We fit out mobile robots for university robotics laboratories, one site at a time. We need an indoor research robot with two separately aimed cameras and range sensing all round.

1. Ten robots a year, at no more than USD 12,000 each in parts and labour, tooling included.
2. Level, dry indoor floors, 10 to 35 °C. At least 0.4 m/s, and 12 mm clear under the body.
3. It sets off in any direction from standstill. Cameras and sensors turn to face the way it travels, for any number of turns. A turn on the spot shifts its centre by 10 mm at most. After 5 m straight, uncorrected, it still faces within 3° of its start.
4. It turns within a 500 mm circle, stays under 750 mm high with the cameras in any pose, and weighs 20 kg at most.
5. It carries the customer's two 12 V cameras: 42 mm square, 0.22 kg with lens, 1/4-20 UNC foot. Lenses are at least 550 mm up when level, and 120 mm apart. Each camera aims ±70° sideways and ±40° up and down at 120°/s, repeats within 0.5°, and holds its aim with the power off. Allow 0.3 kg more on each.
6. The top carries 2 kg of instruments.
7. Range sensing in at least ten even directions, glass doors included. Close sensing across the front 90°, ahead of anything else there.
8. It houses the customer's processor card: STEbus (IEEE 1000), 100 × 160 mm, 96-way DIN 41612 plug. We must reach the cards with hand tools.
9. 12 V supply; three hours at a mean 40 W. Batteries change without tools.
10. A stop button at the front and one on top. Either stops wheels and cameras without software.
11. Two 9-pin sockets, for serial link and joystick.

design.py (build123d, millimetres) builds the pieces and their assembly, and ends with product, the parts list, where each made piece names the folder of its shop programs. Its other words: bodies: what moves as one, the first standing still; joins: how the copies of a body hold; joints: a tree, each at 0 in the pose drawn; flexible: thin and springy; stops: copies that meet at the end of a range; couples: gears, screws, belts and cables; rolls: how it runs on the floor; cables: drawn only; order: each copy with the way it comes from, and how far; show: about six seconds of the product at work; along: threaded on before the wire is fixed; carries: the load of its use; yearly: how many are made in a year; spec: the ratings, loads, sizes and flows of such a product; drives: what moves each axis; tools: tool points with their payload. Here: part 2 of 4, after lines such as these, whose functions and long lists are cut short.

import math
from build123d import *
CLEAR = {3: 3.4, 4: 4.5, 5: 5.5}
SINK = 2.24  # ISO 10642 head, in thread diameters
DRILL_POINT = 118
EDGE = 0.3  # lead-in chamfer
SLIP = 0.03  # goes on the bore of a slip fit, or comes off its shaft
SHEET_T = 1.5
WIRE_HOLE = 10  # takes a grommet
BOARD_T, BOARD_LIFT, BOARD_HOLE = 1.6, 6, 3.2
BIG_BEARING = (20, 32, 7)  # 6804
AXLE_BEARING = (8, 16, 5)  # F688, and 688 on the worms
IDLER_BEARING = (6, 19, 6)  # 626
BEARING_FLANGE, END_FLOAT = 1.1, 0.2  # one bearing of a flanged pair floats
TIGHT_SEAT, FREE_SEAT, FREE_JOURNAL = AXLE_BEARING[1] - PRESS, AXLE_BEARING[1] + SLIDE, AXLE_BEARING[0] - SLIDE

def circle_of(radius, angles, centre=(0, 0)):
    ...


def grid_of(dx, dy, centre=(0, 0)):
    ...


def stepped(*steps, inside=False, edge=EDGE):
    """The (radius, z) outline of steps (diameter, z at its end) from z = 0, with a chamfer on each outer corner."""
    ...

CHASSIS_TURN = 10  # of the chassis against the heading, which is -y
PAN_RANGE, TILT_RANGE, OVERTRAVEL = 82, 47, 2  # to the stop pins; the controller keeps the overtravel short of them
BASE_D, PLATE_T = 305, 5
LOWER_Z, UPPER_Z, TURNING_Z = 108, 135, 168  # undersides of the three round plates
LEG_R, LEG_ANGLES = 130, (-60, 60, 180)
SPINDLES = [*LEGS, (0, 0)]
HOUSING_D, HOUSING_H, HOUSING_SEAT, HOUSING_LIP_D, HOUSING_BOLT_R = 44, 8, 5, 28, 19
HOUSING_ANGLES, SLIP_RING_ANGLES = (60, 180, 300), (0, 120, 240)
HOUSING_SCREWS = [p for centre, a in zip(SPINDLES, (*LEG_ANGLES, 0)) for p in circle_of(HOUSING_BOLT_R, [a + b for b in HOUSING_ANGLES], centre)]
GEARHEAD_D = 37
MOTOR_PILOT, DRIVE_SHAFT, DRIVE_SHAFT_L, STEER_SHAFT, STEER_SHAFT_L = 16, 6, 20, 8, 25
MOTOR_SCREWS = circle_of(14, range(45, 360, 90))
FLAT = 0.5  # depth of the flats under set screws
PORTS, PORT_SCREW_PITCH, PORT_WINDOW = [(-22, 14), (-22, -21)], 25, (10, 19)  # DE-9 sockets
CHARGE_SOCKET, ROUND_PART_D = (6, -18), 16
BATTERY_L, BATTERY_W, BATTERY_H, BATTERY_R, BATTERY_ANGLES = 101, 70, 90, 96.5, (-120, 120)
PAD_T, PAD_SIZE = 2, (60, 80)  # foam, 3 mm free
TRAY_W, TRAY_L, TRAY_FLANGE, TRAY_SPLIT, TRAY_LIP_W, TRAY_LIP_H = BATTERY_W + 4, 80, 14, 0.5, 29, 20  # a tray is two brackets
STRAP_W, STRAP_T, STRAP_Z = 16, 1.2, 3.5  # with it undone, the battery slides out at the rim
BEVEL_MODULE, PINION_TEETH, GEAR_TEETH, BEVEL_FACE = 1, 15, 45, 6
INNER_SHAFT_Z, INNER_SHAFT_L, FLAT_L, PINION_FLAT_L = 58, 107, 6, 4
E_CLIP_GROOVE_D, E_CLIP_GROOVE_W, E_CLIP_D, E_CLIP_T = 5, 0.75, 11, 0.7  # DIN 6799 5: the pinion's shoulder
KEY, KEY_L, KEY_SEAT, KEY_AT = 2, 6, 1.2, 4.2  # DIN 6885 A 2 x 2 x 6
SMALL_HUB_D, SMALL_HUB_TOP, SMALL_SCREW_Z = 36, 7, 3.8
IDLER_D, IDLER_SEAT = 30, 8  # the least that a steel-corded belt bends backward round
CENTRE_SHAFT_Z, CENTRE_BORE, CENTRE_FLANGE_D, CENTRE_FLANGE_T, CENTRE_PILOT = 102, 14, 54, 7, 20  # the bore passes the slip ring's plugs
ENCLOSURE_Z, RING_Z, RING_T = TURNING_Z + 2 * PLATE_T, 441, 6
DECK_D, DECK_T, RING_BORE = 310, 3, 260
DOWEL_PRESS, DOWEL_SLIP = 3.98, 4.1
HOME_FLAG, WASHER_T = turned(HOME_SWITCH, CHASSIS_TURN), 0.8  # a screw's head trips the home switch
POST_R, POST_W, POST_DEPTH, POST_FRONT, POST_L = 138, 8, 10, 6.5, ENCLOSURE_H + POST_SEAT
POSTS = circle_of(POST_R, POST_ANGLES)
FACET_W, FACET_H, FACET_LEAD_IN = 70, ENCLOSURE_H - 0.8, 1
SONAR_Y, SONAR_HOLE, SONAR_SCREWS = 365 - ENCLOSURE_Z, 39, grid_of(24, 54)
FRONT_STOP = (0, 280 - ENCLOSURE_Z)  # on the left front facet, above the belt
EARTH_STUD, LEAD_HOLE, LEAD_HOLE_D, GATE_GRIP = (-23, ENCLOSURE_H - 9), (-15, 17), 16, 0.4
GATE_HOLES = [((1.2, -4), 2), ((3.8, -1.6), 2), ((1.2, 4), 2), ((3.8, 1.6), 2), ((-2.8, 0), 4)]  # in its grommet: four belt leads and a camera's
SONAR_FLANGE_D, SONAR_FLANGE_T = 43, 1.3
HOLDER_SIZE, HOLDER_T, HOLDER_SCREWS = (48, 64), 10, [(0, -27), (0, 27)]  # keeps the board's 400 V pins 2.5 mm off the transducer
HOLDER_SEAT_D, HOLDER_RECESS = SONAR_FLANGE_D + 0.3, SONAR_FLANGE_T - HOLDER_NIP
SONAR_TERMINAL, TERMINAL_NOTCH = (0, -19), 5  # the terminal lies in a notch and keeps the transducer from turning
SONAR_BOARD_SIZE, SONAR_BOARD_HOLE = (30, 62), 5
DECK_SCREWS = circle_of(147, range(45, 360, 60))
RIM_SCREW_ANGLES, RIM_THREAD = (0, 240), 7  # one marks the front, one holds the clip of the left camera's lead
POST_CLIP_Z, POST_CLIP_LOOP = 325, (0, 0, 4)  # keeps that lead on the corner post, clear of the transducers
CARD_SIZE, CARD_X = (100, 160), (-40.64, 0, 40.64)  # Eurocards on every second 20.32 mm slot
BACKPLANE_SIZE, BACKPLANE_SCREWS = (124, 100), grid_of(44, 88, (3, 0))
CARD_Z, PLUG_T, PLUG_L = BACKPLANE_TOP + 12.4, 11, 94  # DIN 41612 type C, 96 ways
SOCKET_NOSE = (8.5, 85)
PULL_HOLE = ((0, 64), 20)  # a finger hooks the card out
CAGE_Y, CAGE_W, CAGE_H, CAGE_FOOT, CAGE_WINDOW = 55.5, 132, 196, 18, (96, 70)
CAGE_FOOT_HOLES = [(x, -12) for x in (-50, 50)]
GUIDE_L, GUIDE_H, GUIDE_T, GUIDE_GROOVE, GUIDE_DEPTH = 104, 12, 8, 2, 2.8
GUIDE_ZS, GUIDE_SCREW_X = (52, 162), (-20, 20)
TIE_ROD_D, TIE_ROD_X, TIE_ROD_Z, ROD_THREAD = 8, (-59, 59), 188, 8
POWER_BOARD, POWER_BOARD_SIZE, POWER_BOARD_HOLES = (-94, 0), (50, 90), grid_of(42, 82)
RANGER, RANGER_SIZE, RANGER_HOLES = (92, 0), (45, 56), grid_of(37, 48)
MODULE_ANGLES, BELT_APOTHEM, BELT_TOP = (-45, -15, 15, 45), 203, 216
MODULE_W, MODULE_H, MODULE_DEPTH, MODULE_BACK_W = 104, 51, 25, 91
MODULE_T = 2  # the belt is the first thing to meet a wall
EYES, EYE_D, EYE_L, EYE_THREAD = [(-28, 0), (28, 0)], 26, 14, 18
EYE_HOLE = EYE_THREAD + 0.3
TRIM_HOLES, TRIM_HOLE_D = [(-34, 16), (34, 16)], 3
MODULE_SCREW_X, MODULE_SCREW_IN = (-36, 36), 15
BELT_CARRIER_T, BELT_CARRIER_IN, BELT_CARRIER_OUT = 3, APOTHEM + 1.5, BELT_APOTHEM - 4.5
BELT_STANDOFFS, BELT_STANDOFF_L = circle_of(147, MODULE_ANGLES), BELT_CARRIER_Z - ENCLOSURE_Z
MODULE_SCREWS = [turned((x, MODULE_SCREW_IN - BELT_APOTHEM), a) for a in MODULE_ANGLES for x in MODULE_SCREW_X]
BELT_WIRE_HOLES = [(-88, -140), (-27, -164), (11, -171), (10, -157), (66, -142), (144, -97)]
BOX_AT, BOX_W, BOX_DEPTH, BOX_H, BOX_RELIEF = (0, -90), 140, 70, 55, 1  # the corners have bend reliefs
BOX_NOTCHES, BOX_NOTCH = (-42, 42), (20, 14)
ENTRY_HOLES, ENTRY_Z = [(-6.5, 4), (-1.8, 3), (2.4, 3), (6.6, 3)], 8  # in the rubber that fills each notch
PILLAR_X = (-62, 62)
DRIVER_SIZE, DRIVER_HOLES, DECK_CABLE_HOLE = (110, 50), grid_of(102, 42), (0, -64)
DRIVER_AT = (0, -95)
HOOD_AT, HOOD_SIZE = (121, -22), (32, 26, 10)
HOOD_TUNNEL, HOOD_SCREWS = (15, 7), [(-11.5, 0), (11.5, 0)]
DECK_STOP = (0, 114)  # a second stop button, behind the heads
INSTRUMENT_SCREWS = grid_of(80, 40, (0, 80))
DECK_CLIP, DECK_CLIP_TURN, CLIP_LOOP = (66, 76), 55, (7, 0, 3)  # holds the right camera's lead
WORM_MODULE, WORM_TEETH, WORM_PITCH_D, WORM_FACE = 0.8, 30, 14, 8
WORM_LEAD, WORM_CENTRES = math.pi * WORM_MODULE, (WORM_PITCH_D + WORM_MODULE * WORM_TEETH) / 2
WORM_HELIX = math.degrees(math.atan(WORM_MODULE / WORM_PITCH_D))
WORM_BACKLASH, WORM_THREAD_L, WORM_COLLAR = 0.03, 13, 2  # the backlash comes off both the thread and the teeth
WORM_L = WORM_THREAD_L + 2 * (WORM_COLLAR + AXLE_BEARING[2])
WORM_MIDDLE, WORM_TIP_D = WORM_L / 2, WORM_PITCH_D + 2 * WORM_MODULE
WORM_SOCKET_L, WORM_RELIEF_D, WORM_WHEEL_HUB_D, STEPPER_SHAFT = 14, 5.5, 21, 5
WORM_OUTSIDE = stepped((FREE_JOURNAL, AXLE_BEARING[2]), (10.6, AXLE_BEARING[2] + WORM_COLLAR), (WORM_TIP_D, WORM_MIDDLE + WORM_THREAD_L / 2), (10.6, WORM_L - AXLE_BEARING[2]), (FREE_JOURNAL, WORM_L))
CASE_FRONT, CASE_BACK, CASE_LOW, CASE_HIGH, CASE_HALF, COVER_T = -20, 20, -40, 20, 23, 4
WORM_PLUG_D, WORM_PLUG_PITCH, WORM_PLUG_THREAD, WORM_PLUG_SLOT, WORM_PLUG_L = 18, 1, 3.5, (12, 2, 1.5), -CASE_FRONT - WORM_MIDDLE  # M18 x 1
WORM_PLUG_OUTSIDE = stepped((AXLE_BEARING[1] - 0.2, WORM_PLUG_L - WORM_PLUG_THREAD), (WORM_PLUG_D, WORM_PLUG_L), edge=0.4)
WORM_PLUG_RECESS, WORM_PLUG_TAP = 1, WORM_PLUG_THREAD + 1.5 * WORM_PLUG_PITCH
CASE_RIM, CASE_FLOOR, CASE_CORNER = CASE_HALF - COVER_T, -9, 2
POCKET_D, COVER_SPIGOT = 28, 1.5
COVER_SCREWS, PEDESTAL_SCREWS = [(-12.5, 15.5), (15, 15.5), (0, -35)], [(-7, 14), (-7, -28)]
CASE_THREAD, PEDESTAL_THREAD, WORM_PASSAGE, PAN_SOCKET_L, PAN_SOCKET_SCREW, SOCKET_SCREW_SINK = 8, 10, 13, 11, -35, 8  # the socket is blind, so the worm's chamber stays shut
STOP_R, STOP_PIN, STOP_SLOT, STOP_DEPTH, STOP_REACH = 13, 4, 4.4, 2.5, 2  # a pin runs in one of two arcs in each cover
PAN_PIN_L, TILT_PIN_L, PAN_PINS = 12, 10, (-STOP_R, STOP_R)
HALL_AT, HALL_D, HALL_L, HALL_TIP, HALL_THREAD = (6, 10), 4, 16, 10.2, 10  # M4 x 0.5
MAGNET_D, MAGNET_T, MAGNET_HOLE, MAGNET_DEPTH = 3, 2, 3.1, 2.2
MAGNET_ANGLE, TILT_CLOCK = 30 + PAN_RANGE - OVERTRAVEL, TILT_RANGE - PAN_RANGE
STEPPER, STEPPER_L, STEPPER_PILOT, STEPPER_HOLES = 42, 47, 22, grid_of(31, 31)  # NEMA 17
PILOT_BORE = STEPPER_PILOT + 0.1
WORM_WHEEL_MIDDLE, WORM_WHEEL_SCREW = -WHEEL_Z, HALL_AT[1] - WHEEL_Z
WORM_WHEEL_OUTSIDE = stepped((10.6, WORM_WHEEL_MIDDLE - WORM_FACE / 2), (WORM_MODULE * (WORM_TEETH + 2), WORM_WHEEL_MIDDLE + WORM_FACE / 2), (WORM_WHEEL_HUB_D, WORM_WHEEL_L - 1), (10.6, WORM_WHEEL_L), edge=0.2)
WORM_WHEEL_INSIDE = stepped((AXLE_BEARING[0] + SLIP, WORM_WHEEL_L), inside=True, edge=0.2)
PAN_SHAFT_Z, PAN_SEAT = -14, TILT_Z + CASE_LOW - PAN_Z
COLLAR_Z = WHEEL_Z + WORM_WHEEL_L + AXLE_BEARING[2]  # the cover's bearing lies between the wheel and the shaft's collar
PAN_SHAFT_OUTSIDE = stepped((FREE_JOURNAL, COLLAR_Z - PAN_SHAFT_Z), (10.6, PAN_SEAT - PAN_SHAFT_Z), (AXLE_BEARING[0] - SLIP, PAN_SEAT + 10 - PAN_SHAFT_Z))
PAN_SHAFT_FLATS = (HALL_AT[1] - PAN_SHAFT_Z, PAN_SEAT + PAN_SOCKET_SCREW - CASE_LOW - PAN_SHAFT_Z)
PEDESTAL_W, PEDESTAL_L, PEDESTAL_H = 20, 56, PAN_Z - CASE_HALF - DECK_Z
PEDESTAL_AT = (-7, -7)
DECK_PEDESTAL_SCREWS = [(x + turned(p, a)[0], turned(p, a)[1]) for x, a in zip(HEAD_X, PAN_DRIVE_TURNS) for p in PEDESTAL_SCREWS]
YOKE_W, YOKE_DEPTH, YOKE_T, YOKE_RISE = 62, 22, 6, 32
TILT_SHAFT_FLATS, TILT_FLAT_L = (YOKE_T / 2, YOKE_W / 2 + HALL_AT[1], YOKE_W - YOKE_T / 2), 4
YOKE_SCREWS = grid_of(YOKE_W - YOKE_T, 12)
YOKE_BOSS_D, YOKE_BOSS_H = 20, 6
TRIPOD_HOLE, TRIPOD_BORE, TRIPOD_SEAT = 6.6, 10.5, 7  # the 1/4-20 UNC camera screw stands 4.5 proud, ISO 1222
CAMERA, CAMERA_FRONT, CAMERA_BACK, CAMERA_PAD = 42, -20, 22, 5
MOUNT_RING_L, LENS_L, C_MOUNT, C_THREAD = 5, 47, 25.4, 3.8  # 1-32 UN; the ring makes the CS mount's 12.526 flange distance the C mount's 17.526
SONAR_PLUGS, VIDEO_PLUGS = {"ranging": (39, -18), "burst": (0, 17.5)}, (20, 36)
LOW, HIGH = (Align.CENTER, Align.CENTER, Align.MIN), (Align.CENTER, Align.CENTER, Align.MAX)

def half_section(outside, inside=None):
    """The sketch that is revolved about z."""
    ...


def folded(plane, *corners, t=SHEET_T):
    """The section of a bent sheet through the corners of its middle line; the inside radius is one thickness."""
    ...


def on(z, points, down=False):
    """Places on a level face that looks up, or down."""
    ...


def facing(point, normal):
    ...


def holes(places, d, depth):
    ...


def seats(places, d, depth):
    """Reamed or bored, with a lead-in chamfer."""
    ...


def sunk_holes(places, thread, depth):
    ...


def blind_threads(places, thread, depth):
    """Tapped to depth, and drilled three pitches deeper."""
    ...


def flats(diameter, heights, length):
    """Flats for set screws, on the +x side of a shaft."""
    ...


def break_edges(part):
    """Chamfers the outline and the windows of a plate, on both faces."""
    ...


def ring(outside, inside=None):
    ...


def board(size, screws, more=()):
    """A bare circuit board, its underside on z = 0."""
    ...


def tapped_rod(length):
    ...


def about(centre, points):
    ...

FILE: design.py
def make_facet():
    """The paint is scraped off under the transducer's flange, whose return lead earths the facet."""
    with BuildPart() as part:
        with BuildSketch() as outline:
            Rectangle(FACET_W, FACET_H, align=(Align.CENTER, Align.MIN))
            chamfer(outline.vertices().group_by(Axis.Y)[0], FACET_LEAD_IN)
            with Locations((0, SONAR_Y)):
                Circle(SONAR_HOLE / 2, mode=Mode.SUBTRACT)
        extrude(amount=SHEET_T)
        holes(on(SHEET_T, about((0, SONAR_Y), SONAR_SCREWS)), CLEAR[3], SHEET_T)
    return part.part


def make_front_facet():
    """Has an earth stud, with the paint scraped off under its nut, and behind the belt the hole for its leads. The left one is turned over."""
    with BuildPart() as part:
        add(make_facet())
        holes(on(SHEET_T, [EARTH_STUD]), CLEAR[3], SHEET_T)
        holes(on(SHEET_T, [LEAD_HOLE]), LEAD_HOLE_D, SHEET_T)
    return part.part


def make_stop_facet():
    """The left front facet, which also carries the front stop button."""
    with BuildPart() as part:
        add(make_front_facet())
        holes(on(SHEET_T, [FRONT_STOP]), ROUND_PART_D + 0.3, SHEET_T)
    return part.part


def make_sonar_holder():
    """Clamps the transducer's flange against the facet; its front lies on z = 0."""
    with BuildPart() as part:
        with BuildSketch():
            RectangleRounded(*HOLDER_SIZE, 4)
            Circle(SONAR_HOLE / 2, mode=Mode.SUBTRACT)
        extrude(amount=-HOLDER_T)
        holes(on(0, [(0, 0)]), HOLDER_SEAT_D, HOLDER_RECESS)
        holes(on(0, [SONAR_TERMINAL]), TERMINAL_NOTCH, HOLDER_T)
        holes(on(0, SONAR_SCREWS + HOLDER_SCREWS), 3, HOLDER_T)
    return part.part


def make_transducer_board():
    return board(SONAR_BOARD_SIZE, HOLDER_SCREWS, [((0, 0), SONAR_BOARD_HOLE)])


def on_rim(angle):
    return Rot(0, 0, angle) * Pos(0, -DECK_D / 2, RING_T / 2) * Rot(90, 0, 0)


def make_top_ring():
    with BuildPart() as part:
        with BuildSketch():
            Circle(DECK_D / 2)
            Circle(RING_BORE / 2, mode=Mode.SUBTRACT)
        extrude(amount=RING_T)
        break_edges(part)
        sunk_holes(on(RING_T, POSTS), 4, RING_T)
        holes(on(RING_T, DECK_SCREWS), 4, RING_T)
        blind_threads([on_rim(a) for a in RIM_SCREW_ANGLES], 3, RIM_THREAD)
    return part.part


CAGE_WALL_HOLES = [(x, z) for z in GUIDE_ZS for x in GUIDE_SCREW_X] + [(x, TIE_ROD_Z) for x in TIE_ROD_X]
CAGE_WINDOW_Z, CAGE_WINDOW_R = sum(GUIDE_ZS) / 2, 8


def make_cage_side():
    """Its inner face lies on y = 0, and its foot points to -y."""
    t = SHEET_T / 2
    with BuildPart() as part:
        extrude(folded(Plane.YZ, (-CAGE_FOOT, t), (-t, t), (-t, CAGE_H)), CAGE_W / 2, both=True)
        with BuildSketch(Plane.XZ):
            with Locations((0, CAGE_WINDOW_Z)):
                RectangleRounded(*CAGE_WINDOW, CAGE_WINDOW_R)
        extrude(amount=SHEET_T, mode=Mode.SUBTRACT)
        holes([facing((x, 0, z), (0, 1, 0)) for x, z in CAGE_WALL_HOLES], CLEAR[3], SHEET_T)
        holes(on(SHEET_T, CAGE_FOOT_HOLES), CLEAR[4], SHEET_T)
    return part.part


def make_card_guide():
    with BuildPart() as part:
        Box(GUIDE_L, GUIDE_H, GUIDE_T, align=LOW)
        with Locations(*on(GUIDE_T, [(x, 0) for x in CARD_X])):
            Box(GUIDE_GROOVE, GUIDE_H, GUIDE_DEPTH, align=HIGH, mode=Mode.SUBTRACT)
        holes(on(GUIDE_T, [(x, 0) for x in GUIDE_SCREW_X]), 3, GUIDE_T)
    return part.part


def make_tie_rod():
    return tapped_rod(2 * CAGE_Y)


def make_backplane():
    return board(BACKPLANE_SIZE, BACKPLANE_SCREWS)


def make_interface_card():
    return board(CARD_SIZE, [], [PULL_HOLE])


def make_sonar_card():
    return board(CARD_SIZE, [], [PULL_HOLE])


def make_power_board():
    return board(POWER_BOARD_SIZE, POWER_BOARD_HOLES)


# ================================================================ sensor belt
def make_belt_carrier():
    corners = [a - 15 for a in MODULE_ANGLES] + [MODULE_ANGLES[-1] + 15]
    wider = 1 / math.cos(math.radians(15))
    with BuildPart() as part:
        with BuildSketch():
            Polygon(*circle_of(BELT_CARRIER_OUT * wider, corners), *circle_of(BELT_CARRIER_IN * wider, corners[::-1]), align=None)
            with Locations(*circle_of(POST_R + POST_FRONT - 2, corners)):
                Circle(6, mode=Mode.SUBTRACT)
        extrude(amount=BELT_CARRIER_T)
        break_edges(part)
        holes(on(BELT_CARRIER_T, BELT_STANDOFFS), CLEAR[3], BELT_CARRIER_T)
        holes(on(BELT_CARRIER_T, MODULE_SCREWS), 3, BELT_CARRIER_T)
        holes(on(BELT_CARRIER_T, BELT_WIRE_HOLES), WIRE_HOLE, BELT_CARRIER_T)
    return part.part


def make_belt_standoff():
    return tapped_rod(BELT_STANDOFF_L)


MODULE_SHOULDER = 5  # the flanges taper from here, to clear their neighbours


def make_belt_module():
    """A channel whose face lies on z = 0, with its flanges toward -z."""
    t, edge = MODULE_T / 2, (MODULE_H - MODULE_T) / 2
    with BuildPart() as part:
        extrude(folded(Plane.YZ, (-edge, -MODULE_DEPTH), (-edge, -t), (edge, -t), (edge, -MODULE_DEPTH), t=MODULE_T), MODULE_W / 2, both=True)
        with BuildSketch(Plane.XZ):
            half = [(MODULE_BACK_W / 2, -MODULE_DEPTH), (MODULE_W / 2, -MODULE_SHOULDER), (MODULE_W / 2, 0)]
            Polygon(*half, *[(-x, z) for x, z in reversed(half)], align=None)
        extrude(amount=MODULE_H, both=True, mode=Mode.INTERSECT)
        holes(on(0, EYES), EYE_HOLE, MODULE_T)
        holes(on(0, TRIM_HOLES), TRIM_HOLE_D, MODULE_T)
        holes([facing((x, MODULE_H / 2, -MODULE_SCREW_IN), (0, 1, 0)) for x in MODULE_SCREW_X], CLEAR[3], MODULE_T)
    return part.part


# ================================================================ deck
PILLARS = [(BOX_AT[0] + x, BOX_AT[1]) for x in PILLAR_X]
DECK_CABLE_SLOT, HOOD_SLOT = (34, 12), (20, 12)  # they pass the plugs, and take split grommets afterwards


def make_deck():
    with BuildPart() as part:
        with BuildSketch():
            Circle(DECK_D / 2)
            with Locations(DECK_CABLE_HOLE):
                SlotOverall(*DECK_CABLE_SLOT, mode=Mode.SUBTRACT)
            with Locations(HOOD_AT):
                SlotOverall(*HOOD_SLOT, rotation=90, mode=Mode.SUBTRACT)
        extrude(amount=DECK_T)
        break_edges(part)
        holes(on(DECK_T, [DECK_STOP]), ROUND_PART_D + 0.3, DECK_T)
        holes(on(DECK_T, DECK_SCREWS + DECK_PEDESTAL_SCREWS), CLEAR[4], DECK_T)
        holes(on(DECK_T, PILLARS), CLEAR[3], DECK_T)
        holes(on(DECK_T, INSTRUMENT_SCREWS), 4, DECK_T)
        sunk_holes(on(0, about(HOOD_AT, HOOD_SCREWS), down=True), 3, DECK_T)
        holes(on(DECK_T, [*about(DRIVER_AT, DRIVER_HOLES), DECK_CLIP]), 3, DECK_T)
    return part.part


BOX_SETBACK = 2 * SHEET_T + BOX_RELIEF  # from an outer face to where the bends across it end
BOX_GAP = 0.3


def make_deck_box():
    """An upturned tray; the long walls cover the ends of the short ones."""
    top, x, y = BOX_H - SHEET_T / 2, (BOX_W - SHEET_T) / 2, (BOX_DEPTH - SHEET_T) / 2
    with BuildPart() as part:
        extrude(folded(Plane.YZ, (-y, 0), (-y, top), (y, top), (y, 0)), BOX_W / 2 - BOX_SETBACK, both=True)
        extrude(folded(Plane.XZ, (-x, 0), (-x, top), (x, top), (x, 0)), BOX_DEPTH / 2 - BOX_SETBACK, both=True)
        with Locations((0, -y), (0, y)):
            Box(BOX_W, SHEET_T, BOX_H - BOX_SETBACK, align=LOW)
        with Locations((-x, 0), (x, 0)):
            Box(SHEET_T, BOX_DEPTH - 2 * (SHEET_T + BOX_GAP), BOX_H - BOX_SETBACK, align=LOW)
        with Locations(*[(n, y) for n in BOX_NOTCHES]):
            Box(BOX_NOTCH[0], SHEET_T, BOX_NOTCH[1], align=LOW, mode=Mode.SUBTRACT)
        holes(on(BOX_H, [(p, 0) for p in PILLAR_X]), CLEAR[3], SHEET_T)
    return part.part


def make_box_pillar():
    return tapped_rod(BOX_H - SHEET_T)


def make_driver_board():
    return board(DRIVER_SIZE, DRIVER_HOLES)


HOOD_THREAD = 6


def hood_tunnel():
    with BuildSketch() as tunnel:
        SlotCenterPoint((0, HOOD_SIZE[1] / 2), (0, (HOOD_SLOT[1] - HOOD_SLOT[0]) / 2), HOOD_TUNNEL[0])
    return tunnel.face()


def make_cable_hood():
    """Covers the hole where the right camera's lead goes through the deck."""
    with BuildPart() as part:
        with BuildSketch():
            RectangleRounded(*HOOD_SIZE[:2], 2)
        extrude(amount=HOOD_SIZE[2])
        extrude(hood_tunnel(), HOOD_TUNNEL[1], dir=(0, 0, 1), mode=Mode.SUBTRACT)
        blind_threads(on(0, HOOD_SCREWS, down=True), 3, HOOD_THREAD)
    return part.part


# ================================================================ pan-tilt heads
def make_pedestal():
    with BuildPart() as part:
        with Locations(PEDESTAL_AT):
            Box(PEDESTAL_W, PEDESTAL_L, PEDESTAL_H, align=LOW)
        holes(on(PEDESTAL_H, PEDESTAL_SCREWS), CLEAR[4], PEDESTAL_H)
    return part.part


def case_outline():
    with BuildSketch() as outline:
        with Locations((CASE_FRONT, CASE_LOW)):
            Rectangle(CASE_BACK - CASE_FRONT, CASE_HIGH - CASE_LOW, align=Align.MIN)
        fillet(outline.vertices().group_by(Axis.X)[0], CASE_CORNER)
    return outline.face()


def stop_slots():
    """The pan pin's arc toward -y and the tilt pin's toward +y; a pin meets the end of its arc at the end of its range."""
    play = math.degrees((STOP_SLOT - STOP_PIN) / 2 / STOP_R)
    with BuildSketch() as slots:
        for middle, half in ((-90, PAN_RANGE - play), (90, TILT_RANGE - play)):
            SlotArc(Edge.make_circle(STOP_R, start_angle=middle - half, end_angle=middle + half), STOP_SLOT)
    return slots.faces()


MOTOR_FACE = Plane((CASE_BACK, -WORM_CENTRES, 0), x_dir=(0, 1, 0), z_dir=(1, 0, 0)).location
WORM_PLUG_FACE = facing((CASE_FRONT, -WORM_CENTRES, 0), (-1, 0, 0))
STEPPER_THREAD, PILOT_DEPTH = 8, 2.2
PAN_PIN_DEPTH = PAN_PIN_L - STOP_REACH - (PAN_SEAT - CASE_HALF)


def make_gear_case():
    """The wheel turns about z. The motor goes on the +x face; a tilt drive stands on its pan shaft with the -y face."""
    with BuildPart() as part:
        extrude(Pos(0, 0, -CASE_HALF) * case_outline(), CASE_HALF + CASE_RIM, dir=(0, 0, 1))
        holes(on(CASE_RIM, [(0, 0)]), POCKET_D, CASE_RIM - CASE_FLOOR)
        seats(on(CASE_FLOOR, [(0, 0)]), TIGHT_SEAT, CASE_HALF)
        holes([WORM_PLUG_FACE], WORM_PLUG_D, WORM_PLUG_TAP)
        holes([WORM_PLUG_FACE], WORM_PLUG_D - WORM_PLUG_PITCH, WORM_PLUG_L)
        seats([WORM_PLUG_FACE * Pos(0, 0, -WORM_PLUG_L)], FREE_SEAT, WORM_L)
        blind_threads(on(CASE_RIM, COVER_SCREWS), 3, CASE_THREAD)
        blind_threads(on(-CASE_HALF, PEDESTAL_SCREWS, down=True), 4, PEDESTAL_THREAD)
        seats([MOTOR_FACE], PILOT_BORE, PILOT_DEPTH)
        holes([MOTOR_FACE], WORM_PASSAGE, CASE_BACK)
        blind_threads([MOTOR_FACE * Pos(p) for p in STEPPER_HOLES], 3, STEPPER_THREAD)
        holes([facing((CASE_BACK, *HALL_AT), (1, 0, 0))], HALL_D, HALL_THREAD)
        seats([facing((0, CASE_LOW, 0), (0, -1, 0))], AXLE_BEARING[0], PAN_SOCKET_L)
        seats([facing((x, CASE_LOW, 0), (0, -1, 0)) for x in PAN_PINS], DOWEL_PRESS, PAN_PIN_DEPTH + 0.5)
        holes(on(-CASE_HALF, [(0, PAN_SOCKET_SCREW)], down=True), CLEAR[4], SOCKET_SCREW_SINK)
        holes(on(-CASE_HALF, [(0, PAN_SOCKET_SCREW)], down=True), 4, CASE_HALF)
    return part.part


def make_gear_cover():
    with BuildPart() as part:
        extrude(case_outline(), COVER_T, dir=(0, 0, 1))
        Cylinder(POCKET_D / 2 - SLIP, COVER_SPIGOT, align=HIGH)
        seats(on(-COVER_SPIGOT, [(0, 0)], down=True), TIGHT_SEAT, COVER_T + COVER_SPIGOT)
        extrude([Pos(0, 0, COVER_T) * slot for slot in stop_slots()], STOP_DEPTH, dir=(0, 0, -1), mode=Mode.SUBTRACT)
        sunk_holes(on(COVER_T, COVER_SCREWS), 3, COVER_T)
    return part.part


def make_worm_plug():
    """Its rim bears on the outer ring; it is screwed in until the worm has no end play."""
    with BuildPart() as part:
        revolve(half_section(WORM_PLUG_OUTSIDE), Axis.Z)
        holes(on(0, [(0, 0)], down=True), WORM_PASSAGE, WORM_PLUG_RECESS)
        with BuildSketch(Plane.XY.offset(WORM_PLUG_L)):
            SlotOverall(*WORM_PLUG_SLOT[:2])
        extrude(amount=-WORM_PLUG_SLOT[2], mode=Mode.SUBTRACT)
    return part.part


WORM_ROOT_R = WORM_PITCH_D / 2 - 1.25 * WORM_MODULE
WORM_ROOT_W = WORM_LEAD / 2 + WORM_BACKLASH - 2.5 * WORM_MODULE * math.tan(math.radians(20))


def worm_socket():
    with BuildSketch() as socket:
        Circle((STEPPER_SHAFT + SLIP) / 2)
        with Locations(((STEPPER_SHAFT + SLIP) / 2, 0)):
            Rectangle(2 * FLAT, STEPPER_SHAFT, mode=Mode.SUBTRACT)
    return socket.face()


def make_worm():
    """One start, right-handed, 20 degree flanks; the thread's crest is on +x at its middle."""
    rise = 2.5 * WORM_MODULE
    mouth = WORM_ROOT_W / 2 + rise * math.tan(math.radians(20))
    with BuildPart() as groove:
        with BuildLine():
            Helix(WORM_LEAD, WORM_LEAD, WORM_ROOT_R)
        with BuildSketch(Plane.XZ):
            Polygon((WORM_ROOT_R, -WORM_ROOT_W / 2), (WORM_ROOT_R + rise, -mouth), (WORM_ROOT_R + rise, mouth), (WORM_ROOT_R, WORM_ROOT_W / 2), align=None)
        sweep(is_frenet=True)
    with BuildPart() as part:
        revolve(half_section(WORM_OUTSIDE), Axis.Z)
        for turn in range(-4, 3):
            with Locations((0, 0, WORM_MIDDLE + (turn + 0.5) * WORM_LEAD)):
                add(groove.part, mode=Mode.SUBTRACT)
        extrude(worm_socket(), WORM_SOCKET_L, dir=(0, 0, 1), mode=Mode.SUBTRACT)
        holes(on(WORM_L, [(0, 0)]), WORM_RELIEF_D, WORM_L - WORM_SOCKET_L)
        Cone(STEPPER_SHAFT / 2 + EDGE, STEPPER_SHAFT / 2 - 1 + EDGE, 1, align=LOW, mode=Mode.SUBTRACT)
    return part.part


def gap_flank(module, teeth, backlash, count=5):
    """Points (radius, angle from the middle of a tooth gap) up one involute flank, from the root to past the tip."""
    pitch, pressure = module * teeth / 2, math.radians(20)
    base, root, tip = pitch * math.cos(pressure), pitch - 1.25 * module, pitch + 1.15 * module
    involute = lambda a: math.tan(a) - a
    half = lambda r: (math.pi * module / 2 + backlash) / (2 * pitch) - involute(pressure) + involute(math.acos(min(1, base / r)))
    return [(r, half(r)) for r in (root + (tip - root) * k / count for k in range(count + 1))]


def gap_face(flank):
    """A tooth gap from the points of one flank, mirrored about x."""
    other = [(x, -y) for x, y in flank]
    with BuildSketch() as gap:
        with BuildLine():
            Spline(*flank)
            Spline(*other)
            Line(flank[0], other[0])
            Line(flank[-1], other[-1])
        make_face()
    return gap.face()


def make_worm_wheel():
    gap = gap_face([(r * math.cos(a), r * math.sin(a)) for r, a in gap_flank(WORM_MODULE, WORM_TEETH, WORM_BACKLASH)])
    reach = WORM_FACE / 2 + 0.5
    twist = math.degrees(reach * math.tan(math.radians(WORM_HELIX)) / (WORM_MODULE * WORM_TEETH / 2))
    start = Pos(0, 0, WORM_WHEEL_MIDDLE - reach) * Rot(0, 0, 180 / WORM_TEETH - twist) * gap
    cut = Solid.extrude_linear_with_rotation(start, (0, 0, WORM_WHEEL_MIDDLE - reach), (0, 0, 2 * reach), 2 * twist)
    with BuildPart() as part:
        revolve(half_section(WORM_WHEEL_OUTSIDE, WORM_WHEEL_INSIDE), Axis.Z)
        with PolarLocations(0, WORM_TEETH):
            add(cut, mode=Mode.SUBTRACT)
        hub = facing((WORM_WHEEL_HUB_D / 2, 0, WORM_WHEEL_SCREW), (1, 0, 0))
        holes([hub], 3, WORM_WHEEL_HUB_D)
        holes([Rot(0, 0, MAGNET_ANGLE) * hub], MAGNET_HOLE, MAGNET_DEPTH)
        with Locations(Rot(0, 0, MAGNET_ANGLE) * hub * Pos(0, 0, -MAGNET_DEPTH)):
            Cone(0, MAGNET_HOLE / 2, MAGNET_HOLE / 2 / math.tan(math.radians(DRILL_POINT / 2)), align=HIGH, mode=Mode.SUBTRACT)
    return part.part


def make_pan_shaft():
    with BuildPart() as part:
        revolve(half_section(PAN_SHAFT_OUTSIDE), Axis.Z)
        flats(AXLE_BEARING[0], PAN_SHAFT_FLATS, FLAT_L)
    return part.part


TILT_SHAFT_OUTSIDE = stepped((FREE_JOURNAL, YOKE_W / 2 + COLLAR_Z), (10.6, YOKE_W - YOKE_T), (AXLE_BEARING[0] - SLIP, YOKE_W))


def make_tilt_shaft():
    with BuildPart() as part:
        revolve(half_section(TILT_SHAFT_OUTSIDE), Axis.Z)
        flats(AXLE_BEARING[0], TILT_SHAFT_FLATS, TILT_FLAT_L)
    return part.part


YOKE_LEG_SCREW_X, YOKE_THREAD = sorted({y for _, y in YOKE_SCREWS}), 7


def make_yoke_leg():
    with BuildPart() as part:
        with BuildSketch():
            Circle(YOKE_DEPTH / 2)
            Rectangle(YOKE_DEPTH, YOKE_RISE, align=(Align.CENTER, Align.MIN))
        extrude(amount=YOKE_T / 2, both=True)
        seats(on(YOKE_T / 2, [(0, 0)]) + on(-YOKE_T / 2, [(0, 0)], down=True), AXLE_BEARING[0] + SLIP, YOKE_T)
        seats(on(YOKE_T / 2, [(0, STOP_R)]), DOWEL_PRESS, YOKE_T)
        holes([Rot(0, 0, TILT_CLOCK) * facing((YOKE_DEPTH / 2, 0, 0), (1, 0, 0))], 3, YOKE_DEPTH / 2)
        blind_threads([facing((x, YOKE_RISE, 0), (0, 1, 0)) for x in YOKE_LEG_SCREW_X], 3, YOKE_THREAD)
    return part.part


def make_yoke_bar():
    with BuildPart() as part:
        with BuildSketch():
            RectangleRounded(YOKE_W, YOKE_DEPTH, 1)
        extrude(amount=YOKE_T)
        Cylinder(YOKE_BOSS_D / 2, YOKE_T + YOKE_BOSS_H, align=LOW)
        Hole(TRIPOD_HOLE / 2)
        holes(on(0, [(0, 0)], down=True), TRIPOD_BORE, TRIPOD_SEAT)
        holes(on(YOKE_T, YOKE_SCREWS), CLEAR[3], YOKE_T)
    return part.part


# ================================================================ bought parts
def screw(kind, d, length):
    """Socket screws: the origin is under the head, or on top of a countersunk or set screw."""
    shank = [(d / 2 - 0.12 * d, -length), (d / 2, 0.12 * d - length)]
    head = {"cap": [(d / 2, 0), (0.75 * d + 0.5, 0), (0.75 * d + 0.5, 0.9 * d), (0.65 * d + 0.5, d)],
            "button": [(d / 2, 0), (0.95 * d, 0), (0.95 * d, 0.08 * d), (0.86 * d, 0.22 * d), (0.66 * d, 0.42 * d), (0.39 * d, 0.55 * d)],
            "sunk": [(d / 2, (1 - SINK) * d / 2), (SINK * d / 2, 0)], "set": [(d / 2, 0)]}[kind]
    key = {"cap": 0.8, "button": 0.63, "sunk": 0.63, "set": 0.5}[kind] * d
    with BuildPart() as part:
        revolve(half_section(shank + head), Axis.Z)
        with BuildSketch(Plane.XY.offset(head[-1][1])):
            RegularPolygon(key / 2, 6, major_radius=False)
        extrude(amount=-0.38 * d, mode=Mode.SUBTRACT)
    return part.part


def nut(d, across, height):
    with BuildPart() as part:
        with BuildSketch():
            RegularPolygon(across / 2, 6, major_radius=False)
            Circle(d / 2, mode=Mode.SUBTRACT)
        extrude(amount=height)
    return part.part


def tube(bore, outside, length):
    return ring([(outside / 2, 0), (outside / 2, length)], [(bore / 2, 0), (bore / 2, length)])


def race_d(size):
    return size[0] + 0.32 * (size[1] - size[0])


def raceway(r, width):
    return [(r, width / 2 - 0.7), (r - 0.4, width / 2 - 0.3), (r - 0.4, width / 2 + 0.3), (r, width / 2 + 0.7)]


def inner_ring(size):
    r = race_d(size) / 2
    return ring([(r, 0), *raceway(r, size[2]), (r, size[2])], stepped((size[0], size[2]), inside=True, edge=0.2))


def outer_ring(size, flange=False):
    _, outside, width = size
    r, lip = race_d(size) / 2 + 0.1, outside / 2 - 1
    skin = stepped((outside + 2, BEARING_FLANGE), (outside, width), edge=0.2) if flange else stepped((outside, width), edge=0.2)
    return ring(skin, [(lip, 0), (lip, 0.3), (r, 0.3), *raceway(r, width), (r, width - 0.3), (lip, width - 0.3), (lip, width)])


def dowel(length):
    return ring(stepped((4, length), edge=0.4))


def make_shaft_clip():
    with BuildPart() as part:
        Cylinder(E_CLIP_D / 2, E_CLIP_T, align=LOW)
        Hole(E_CLIP_GROOVE_D / 2)
        Box(E_CLIP_D, 0.82 * E_CLIP_GROOVE_D, E_CLIP_T, align=(Align.MIN, Align.CENTER, Align.MIN), mode=Mode.SUBTRACT)
    return part.part


def make_key():
    with BuildPart() as part:
        with BuildSketch():
            SlotOverall(KEY_L, KEY)
        extrude(amount=KEY)
    return part.part


def bevel_gear(teeth, mate, bore, hub_d, back, screw_z, nose=None):
    """Straight teeth, a gap on +x; the cone's apex is the origin and the hub lies toward +z."""
    cone = math.atan2(teeth, mate)
    sin, cos, distance = math.sin(cone), math.cos(cone), BEVEL_MODULE * math.hypot(teeth, mate) / 2
    toe = 1 - BEVEL_FACE / distance
    at = lambda height, scale: (scale * (distance * sin + height * cos), scale * (distance * cos - height * sin))
    rim, root = at(-2 * BEVEL_MODULE, 1), at(-1.6 * BEVEL_MODULE, toe)
    pitch = BEVEL_MODULE * teeth / cos / 2
    gap = gap_face([(r * math.cos(a) - pitch, r * math.sin(a)) for r, a in gap_flank(BEVEL_MODULE, teeth / cos, 0.15)])
    heel = Plane((distance * sin, 0, distance * cos), x_dir=(cos, 0, -sin), z_dir=(sin, 0, cos)) * gap
    cut = Solid.make_loft([heel.outer_wire().scale(f, about=(0, 0, 0)) for f in (toe - 0.05, 1.05)], ruled=True)
    with BuildPart() as part:
        outside = [(root[0], nose or root[1]), at(BEVEL_MODULE, toe), at(BEVEL_MODULE, 1), rim, (hub_d / 2, rim[1]), (hub_d / 2, back)]
        revolve(half_section(outside), Axis.Z)
        with PolarLocations(0, teeth):
            add(cut, mode=Mode.SUBTRACT)
        holes(on(back, [(0, 0)]), bore + SLIP, back)
        holes([facing((hub_d / 2, 0, screw_z), (1, 0, 0))], 3, hub_d / 2)
    return part.part


def gearmotor(sizes, shaft):
    """Gearhead, motor and encoder hang under the face at z = 0."""
    gearhead, can, encoder = sizes
    with BuildPart() as part:
        Cylinder(GEARHEAD_D / 2, gearhead, align=HIGH)
        Cylinder(GEARHEAD_D / 2 - 1, gearhead + can, align=HIGH)
        Cylinder(15, gearhead + can + encoder, align=HIGH)
        chamfer(part.edges().sort_by(Axis.Z)[0], 1.5)
        Cylinder(MOTOR_PILOT / 2, 3, align=LOW)
        holes(on(3, [(0, 0)]), shaft + 0.06, 15)
        holes(on(0, MOTOR_SCREWS), 3, 7)
    return part.part


def motor_shaft(d, length, tail=12):
    with BuildPart() as part:
        with Locations((0, 0, -tail)):
            Cylinder(d / 2, length + tail, align=LOW)
        flats(d, [length / 2 + 2], length - 4)
    return part.part


def make_battery():
    """Lies on its side, with the tabs toward +y."""
    with BuildPart() as part:
        Box(BATTERY_W, BATTERY_L, BATTERY_H, align=LOW)
        fillet(part.edges(), 2)
        with Locations(*[(0, BATTERY_L / 2 + 3, z) for z in BATTERY_TABS]):
            Box(4.8, 6, 0.8)
    return part.part


BATTERY_TABS = (30, 75)


def make_battery_pad():
    with BuildPart() as part:
        with BuildSketch():
            RectangleRounded(*PAD_SIZE, 4)
        extrude(amount=PAD_T)
    return part.part

def make_battery_strap():
    """Goes round the tray's walls and lips, and draws the battery against the lips."""
    with BuildPart() as part:
        with BuildSketch():
            with Locations((0, SHEET_T / 2)):
                RectangleRounded(TRAY_W + 2 * STRAP_T, BATTERY_L + SHEET_T + 2 * STRAP_T, 3 + STRAP_T)
                RectangleRounded(TRAY_W, BATTERY_L + SHEET_T, 3, mode=Mode.SUBTRACT)
        extrude(amount=STRAP_W)
    return part.part


SLIP_RING_FLANGE, SLIP_RING_L, SLIP_RING_ROTOR = 2.5, 28, 8
ROTOR_SLEEVE = (7.5, CENTRE_BORE + 0.5, 8)  # as sold; it is squeezed between the rotor and the centre shaft


def make_slip_ring():
    with BuildPart() as part:
        Cylinder(HOUSING_D / 2, SLIP_RING_FLANGE, align=HIGH)
        Cylinder(11, SLIP_RING_L, align=HIGH)
        holes(on(0, [(0, 0)]), SLIP_RING_ROTOR + 0.06, 20)
        holes(on(0, circle_of(HOUSING_BOLT_R, SLIP_RING_ANGLES)), CLEAR[3], SLIP_RING_FLANGE)
    return part.part


def make_port():
    """A DE-9 socket that is mounted from behind; its flange's front lies on z = 0."""
    with BuildPart() as part:
        with BuildSketch():
            RectangleRounded(12.5, 31, 1)
        extrude(amount=-1)
        with BuildSketch() as shell:
            Trapezoid(17, 8.2, 80, rotation=90)
            fillet(shell.vertices(), 2)
        extrude(amount=6)
        Box(10, 18, 9, align=HIGH)
        ears = on(0, [(0, way * PORT_SCREW_PITCH / 2) for way in (-1, 1)])
        with Locations(*ears):
            Cylinder(2.8, 5, align=HIGH)
        holes(ears, 3, 5)
        holes(on(6, [(1.4, 2.77 * k) for k in range(-2, 3)] + [(-1.4, 2.77 * (k + 0.5)) for k in range(-2, 2)]), 1.2, 4)
    return part.part


def make_stop_button():
    return ring([(7, -28), (7, -10), (8, -10), (8, 0), (10, 0), (10, 2), (6, 2), (6, 5), (11, 5), (11, 8), (9, 10), (4, 11)])


def make_charge_socket():
    with BuildPart() as part:
        revolve(half_section([(5, -16), (5, -10), (8, -10), (8, 0), (11, 0), (11, 2), (10, 3), (8, 3), (8, 7)]), Axis.Z)
        holes(on(7, [(0, 0)]), 13, 5)
        holes(on(2, circle_of(3.5, (0, 120, 240))), 2, 6)
    return part.part


def make_toggle_switch():
    with BuildPart() as part:
        revolve(half_section([(3, 0), (3, 7), (1.3, 7), (1.6, 15), (0.6, 16)]), Axis.Z)
        Box(13, 8, 10, align=HIGH)
        Box(10, 0.8, 15, align=HIGH)
    return part.part


def make_lamp():
    with BuildPart() as part:
        revolve(half_section([(2.9, 0), (2.9, 1), (2.5, 1), (2.5, 8.6)]), Axis.Z)
        fillet(part.edges().sort_by(Axis.Z)[-1], 2.4)
        Box(3, 0.5, 4, align=HIGH)
    return part.part


def make_transducer():
    """Electrostatic, with a perforated can; the front of its flange lies on z = 0."""
    with BuildPart() as part:
        revolve(half_section([(19, -6), (19, -SONAR_FLANGE_T), (SONAR_FLANGE_D / 2, -SONAR_FLANGE_T), (SONAR_FLANGE_D / 2, 0), (19.2, 0), (19.2, 1.6), (18.4, 2.4)]), Axis.Z)
        with Locations((*SONAR_TERMINAL, -SONAR_FLANGE_T)):
            Cylinder(TERMINAL_NOTCH / 2 - 0.15, 4.7, align=HIGH)
        holes(on(2.4, [(0, 0)] + [p for k in (1, 2, 3) for p in circle_of(5 * k, range(0, 360, 60 // k))]), 2.4, 0.5)
    return part.part


def grommet(hole, wall):
    r, top = hole / 2, wall + 1.5
    return ring([(r + 1, -1.5), (r + 1, 0), (r, 0), (r, wall), (r + 1, wall), (r + 1, top)], [(r - 1.2, -1.5), (r - 1.2, top)])


def make_gate_grommet():
    """Slit to take the leads, which it grips."""
    with BuildPart() as part:
        add(grommet(LEAD_HOLE_D + GATE_GRIP, SHEET_T))
        Cylinder(LEAD_HOLE_D / 2 - 1, 2 * SHEET_T, align=LOW)
        for point, d in GATE_HOLES:
            holes(on(2 * SHEET_T, [point]), d, 2 * SHEET_T)
    return part.part


def oval_grommet(length, width):
    with BuildPart() as part:
        for z, height, lip, mode in ((-1.5, 1.5, 2, Mode.ADD), (0, DECK_T, 0, Mode.ADD), (DECK_T, 1.5, 2, Mode.ADD), (-1.5, DECK_T + 3, -2.4, Mode.SUBTRACT)):
            with BuildSketch(Plane.XY.offset(z)):
                SlotOverall(length + lip, width + lip)
            extrude(amount=height, mode=mode)
    return part.part


def make_cable_entry():
    """Slit to take the leads; the deck box comes down on it and closes it on them."""
    with BuildPart() as part:
        Box(BOX_NOTCH[0], SHEET_T, BOX_NOTCH[1], align=LOW)
        with Locations((0, -SHEET_T), (0, SHEET_T)):
            Box(BOX_NOTCH[0] + 3, SHEET_T, BOX_NOTCH[1] + 1.5, align=LOW)
        for x, d in ENTRY_HOLES:
            holes([facing((x, 1.5 * SHEET_T, ENTRY_Z), (0, 1, 0))], d, 3 * SHEET_T)
    return part.part


def make_cable_clip():
    with BuildPart() as part:
        with Locations((1.75, 0, 0)):
            Box(10.5, 6, 2, align=LOW)
        with Locations(facing(CLIP_LOOP, (0, 1, 0))):
            Cylinder(3, 6)
            Cylinder(2, 6, mode=Mode.SUBTRACT)
        holes(on(2, [(0, 0)]), BOARD_HOLE, 2)
    return part.part


def make_post_clip():
    """Self-adhesive; its back lies on the face of a corner post."""
    with BuildPart() as part:
        Box(POST_W, 12, 1.5, align=LOW)
        with Locations(facing(POST_CLIP_LOOP, (0, 1, 0))):
            Cylinder(3, 6)
            Cylinder(2, 6, mode=Mode.SUBTRACT)
    return part.part


def hexagon_bolt(d, length, across, height):
    with BuildPart() as part:
        with BuildSketch():
            RegularPolygon(across / 2, 6, major_radius=False)
        extrude(amount=height)
        Cylinder(d / 2, length, align=HIGH)
        chamfer(part.edges().sort_by(Axis.Z)[0], 0.12 * d)
    return part.part


def make_infrared_head():
    r = EYE_D / 2
    with BuildPart() as part:
        revolve(half_section([(7, -28), (7, -22), (EYE_THREAD / 2, -22), (EYE_THREAD / 2, 0), (r, 0), (r, EYE_L)]), Axis.Z)
        fillet(part.edges().sort_by(Axis.Z)[-1], 1.5)
    return part.part


def make_card_socket():
    with BuildPart() as part:
        Box(10.5, PLUG_L + 1, 3, align=LOW)
        Box(*SOCKET_NOSE, 11.5, align=LOW)
    return part.part


def make_card_plug():
    """In the coordinates of its card, whose lower edge is at y = -80."""
    edge = -CARD_SIZE[1] / 2
    with BuildPart() as part:
        with Locations((0, edge - 1.5, BOARD_T)):
            Box(PLUG_L - 2, 15, PLUG_T, align=LOW)
        with Locations((0, edge - 5, BOARD_T + PLUG_T / 2)):
            Box(SOCKET_NOSE[1], 8.2, SOCKET_NOSE[0] - 0.04, mode=Mode.SUBTRACT)
    return part.part


def make_processor_card():
    with BuildPart() as part:
        add(board(CARD_SIZE, [], [PULL_HOLE]))
        add(make_card_plug())
        for points, size in (([(-15, -35)], (34, 34, 5)), ([(26, -42), (26, -22)], (30, 15, 5)), (grid_of(44, 24, (0, 15)), (36, 15, 5)), ([(-28, 50)], (28, 20, 4)), ([(x, 70) for x in VIDEO_PLUGS], (12, 18, 12))):
            with Locations(*on(BOARD_T, points)):
                Box(*size, align=LOW)
    return part.part


def make_ranging_module():
    with BuildPart() as part:
        add(board(RANGER_SIZE, RANGER_HOLES))
        for points, size in (([(-10, 0), (2, 0)], (7, 22, 4)), ([(14, 6)], (11, 11, 12)), ([(0, 22)], (16, 6, 8))):
            with Locations(*on(BOARD_T, points)):
                Box(*size, align=LOW)
    return part.part


STEPPER_SCREW_SEAT, STEPPER_BOSS, STEPPER_TAIL = 3, 7, STEPPER_L + 13
STEPPER_ROTOR = (22, 20)


def make_stepper():
    """Lies under its face at z = 0: two end bells, the stack between them, and a boss round the shaft's rear end."""
    with BuildPart() as part:
        for top, length, corner in ((0, 9, 2.5), (-9, STEPPER_L - 19, 5), (10 - STEPPER_L, 10, 2.5)):
            with BuildSketch(Plane.XY.offset(top)) as section:
                Rectangle(STEPPER, STEPPER)
                chamfer(section.vertices(), corner)
            extrude(amount=-length)
        Cylinder(STEPPER_PILOT / 2, 2, align=LOW)
        with Locations((0, 0, -STEPPER_L)):
            Cone(6, 10, STEPPER_BOSS, align=HIGH)
        Hole(STEPPER_SHAFT / 2 + SLIP)
        with Locations((0, 0, -STEPPER_L / 2)):
            Cylinder(STEPPER_ROTOR[0] / 2 + 0.3, STEPPER_ROTOR[1] + 0.6, mode=Mode.SUBTRACT)
        holes(on(0, STEPPER_HOLES), 3.2, STEPPER_L)
        holes(on(-STEPPER_L, STEPPER_HOLES, down=True), 5.8, STEPPER_SCREW_SEAT)
    return part.part


def make_stepper_shaft():
    with BuildPart() as part:
        add(motor_shaft(STEPPER_SHAFT, 24, STEPPER_TAIL))
        with Locations((0, 0, -STEPPER_L / 2)):
            Cylinder(STEPPER_ROTOR[0] / 2, STEPPER_ROTOR[1])
    return part.part


OPTICAL_Z = CAMERA_PAD + CAMERA / 2
LENS_SEAT = facing((0, CAMERA_FRONT, OPTICAL_Z), (0, -1, 0))
CAMERA_PLUG = (0, CAMERA_BACK + 9, OPTICAL_Z + 8)


def make_camera():
    """Looks along -y; the origin is its 1/4-20 socket."""
    with BuildPart() as part:
        with Locations((0, (CAMERA_FRONT + CAMERA_BACK) / 2, OPTICAL_Z)):
            Box(CAMERA, CAMERA_BACK - CAMERA_FRONT, CAMERA)
        fillet(part.edges().filter_by(Axis.Y), 3)
        chamfer(part.faces().filter_by(Axis.Y).edges(), 1)
        with BuildSketch():
            RectangleRounded(24, 28, 3)
        extrude(amount=CAMERA_PAD)
        with Locations(facing(CAMERA_PLUG, (0, 1, 0))):
            Cylinder(5, 9, align=HIGH)
        holes([LENS_SEAT], C_MOUNT, 6)
        holes(on(0, [(0, 0)], down=True), 6.35, 8)
    return part.part


def make_mount_ring():
    return ring([(C_MOUNT / 2, -4), (C_MOUNT / 2, 0), (16, 0), (16, MOUNT_RING_L)], [(10, -4), (10, 0.7), (C_MOUNT / 2, 0.7), (C_MOUNT / 2, MOUNT_RING_L)])


def make_lens():
    """Iris ring, focus ring and hood, with the front glass sunk in it."""
    barrel = [(C_MOUNT / 2, -C_THREAD), (C_MOUNT / 2, 0), (15, 0), (15, 6), (16, 6), (16, 13), (14.5, 13), (14.5, 19), (16.5, 19), (16.5, 32), (15.5, 32), (15.5, 35), (17.5, 37), (17.5, LENS_L)]
    return ring(barrel, [(0, -C_THREAD), (0, LENS_L - 5), (7, LENS_L - 5.7), (13, LENS_L - 7.5), (16, LENS_L)])


# ================================================================ placing, step by step in the order of assembly
# Set screws, clamp screws, worm plugs and the screws of legs, motors and tensioners go in with medium thread-locker. Bevels, worms and thrust bearings are greased.
places, bodies, joins, joints, couples = {}, {"chassis": []}, [], [], []
UP, DOWN = [0, 0, 1], [0, 0, -1]


def put(piece, place, body):
    """Notes one copy and gives its name."""
    places.setdefault(piece, []).append(place)
    name = f"{piece}-{len(places[piece])}"
    bodies.setdefault(body, []).append(name)
    return name


def spot(place, *point):
    return [round(v, 3) for v in (place * Pos(*point)).position]


def way(place, direction=(0, 0, 1)):
    return [round(v, 6) for v in (place * Pos(direction)).position - place.position]


def step(copies, direction, travel):
    return [{"put": [copies] if isinstance(copies, str) else copies, "from": direction, "travel": travel}]


def built_aside(name, steps, direction, travel):
    return [{"group": name, "steps": steps}] + step("@" + name, direction, travel)


def fit(piece, spots, body, travel, direction=(0, 0, 1)):
    """Puts copies in along their own axis."""
    return step([put(piece, p, body) for p in spots], way(spots[0], direction), travel)


SCREW_KINDS = {"cap": ("Cap screw", "ISO4762"), "button": ("Button screw", "ISO7380"), "sunk": ("Countersunk screw", "ISO10642"), "set": ("Set screw", "ISO4026")}
screw_sizes = {}


def screws(kind, d, length, spots, body, travel=None):
    name = f"{SCREW_KINDS[kind][0]} M{d}x{length}"
    screw_sizes[name] = kind, d, length
    return fit(name, spots, body, travel or length + 2)


def set_screw(place, shaft_d, z, length, body, d=3, travel=12, flat=FLAT):
    """Bears on the flat on the +x side of a shaft."""
    return screws("set", d, length, [place * Pos(shaft_d / 2 - flat + length, 0, z) * Rot(0, 90, 0)], body, travel)


def bearing(name, place, inner_body, outer_body, seat=None, direction=(0, 0, -1), travel=12):
    """seat: the piece that its outer ring is pressed into, if it doesn't slide."""
    rings = [put(f"{name} inner ring", place, inner_body), put(f"{name} outer ring", place, outer_body)]
    if seat:
        joins.append([rings[1], seat, "press"])
    return rings, step(rings, way(place, direction), travel)


def hinge(name, on_body, moves, place, **more):
    joints.append({"name": name, "type": "hinge", "on": on_body, "moves": moves, "at": spot(place, 0, 0, 0), "axis": way(place), **more})


def last(piece):
    return f"{piece}-{len(places[piece])}"


CHASSIS, OVER = Rot(0, 0, CHASSIS_TURN), Rot(180, 0, 0)
LOWER_TOP, UPPER_TOP = LOWER_Z + PLATE_T, UPPER_Z + PLATE_T
SPINDLE_BODIES = ["leg 1", "leg 2", "leg 3", "upper body"]
SPINDLE_TURNS = (*LEG_ANGLES, 0)


def chassis(z, points, down=False):
    return [CHASSIS * p for p in on(z, points, down)]


def bearing_housings(z, below, plate_face):
    """Four housings on one plate; each bearing stands 2 mm proud and pilots its housing in the plate."""
    steps = []
    for centre, angle, body in zip(SPINDLES, SPINDLE_TURNS, SPINDLE_BODIES):
        place = CHASSIS * Pos(*centre, z) * Rot(0, 0, angle) * Rot(0, 180 * below, 0)
        housing = put("Bearing housing", place, "chassis")
        _, pressed = bearing("Bearing 6804", place * Pos(0, 0, HOUSING_SEAT - BIG_BEARING[2]), body, "chassis", housing)
        steps += built_aside(housing, step(housing, UP, 10) + pressed, way(place), 15)
    return steps + screws("sunk", 3, 10, chassis(plate_face, HOUSING_SCREWS, not below), "chassis")


def thrust_bearing(place, body):
    """place: the face of the housing that it lies on."""
    return step([put("Thrust washer", place, "chassis"), put("Thrust cage", place * Pos(0, 0, 1), body)], UP, 70)


def motor(name, point, z, body):
    place = CHASSIS * Pos(*point, z)
    hinge(body, "chassis", body, place)
    return step([put(name, place, "chassis"), put(f"{name} shaft", place, body)], DOWN, 35)


def small_pulley(place, body):
    return fit("Small pulley", [place], body, 25) + set_screw(place, DRIVE_SHAFT, SMALL_SCREW_Z, 6, body, travel=18)


def idler(name, stud, point, z, height, slotted):
    """Gives the steps for the stud, and those for the roller, which follows the belt."""
    place = CHASSIS * Pos(*point, z)
    post = put(stud, place, "chassis")
    under = chassis(z - PLATE_T, [point], True)
    if slotted:  # a spanner sets it from the side
        fixed = step(post, UP, 10) + fit("Washer M4", under, "chassis", 5) + fit("Tensioner bolt", [under[0] * Pos(0, 0, WASHER_T)], "chassis", 14)
    else:
        fixed = step(post, UP, 10) + screws("sunk", 4, 12, under, "chassis")
    roller = put("Idler", place * Pos(0, 0, height + IDLER_BEARING[2] - IDLER_SEAT), name)
    rings, pressed = bearing("Bearing 626", place * Pos(0, 0, height), "chassis", name, roller)
    joins.append([rings[0], post, "press"])
    hinge(name, "chassis", name, place)
    idlers[name] = roller
    return fixed, built_aside(name, step(roller, UP, 10) + pressed, UP, 25)
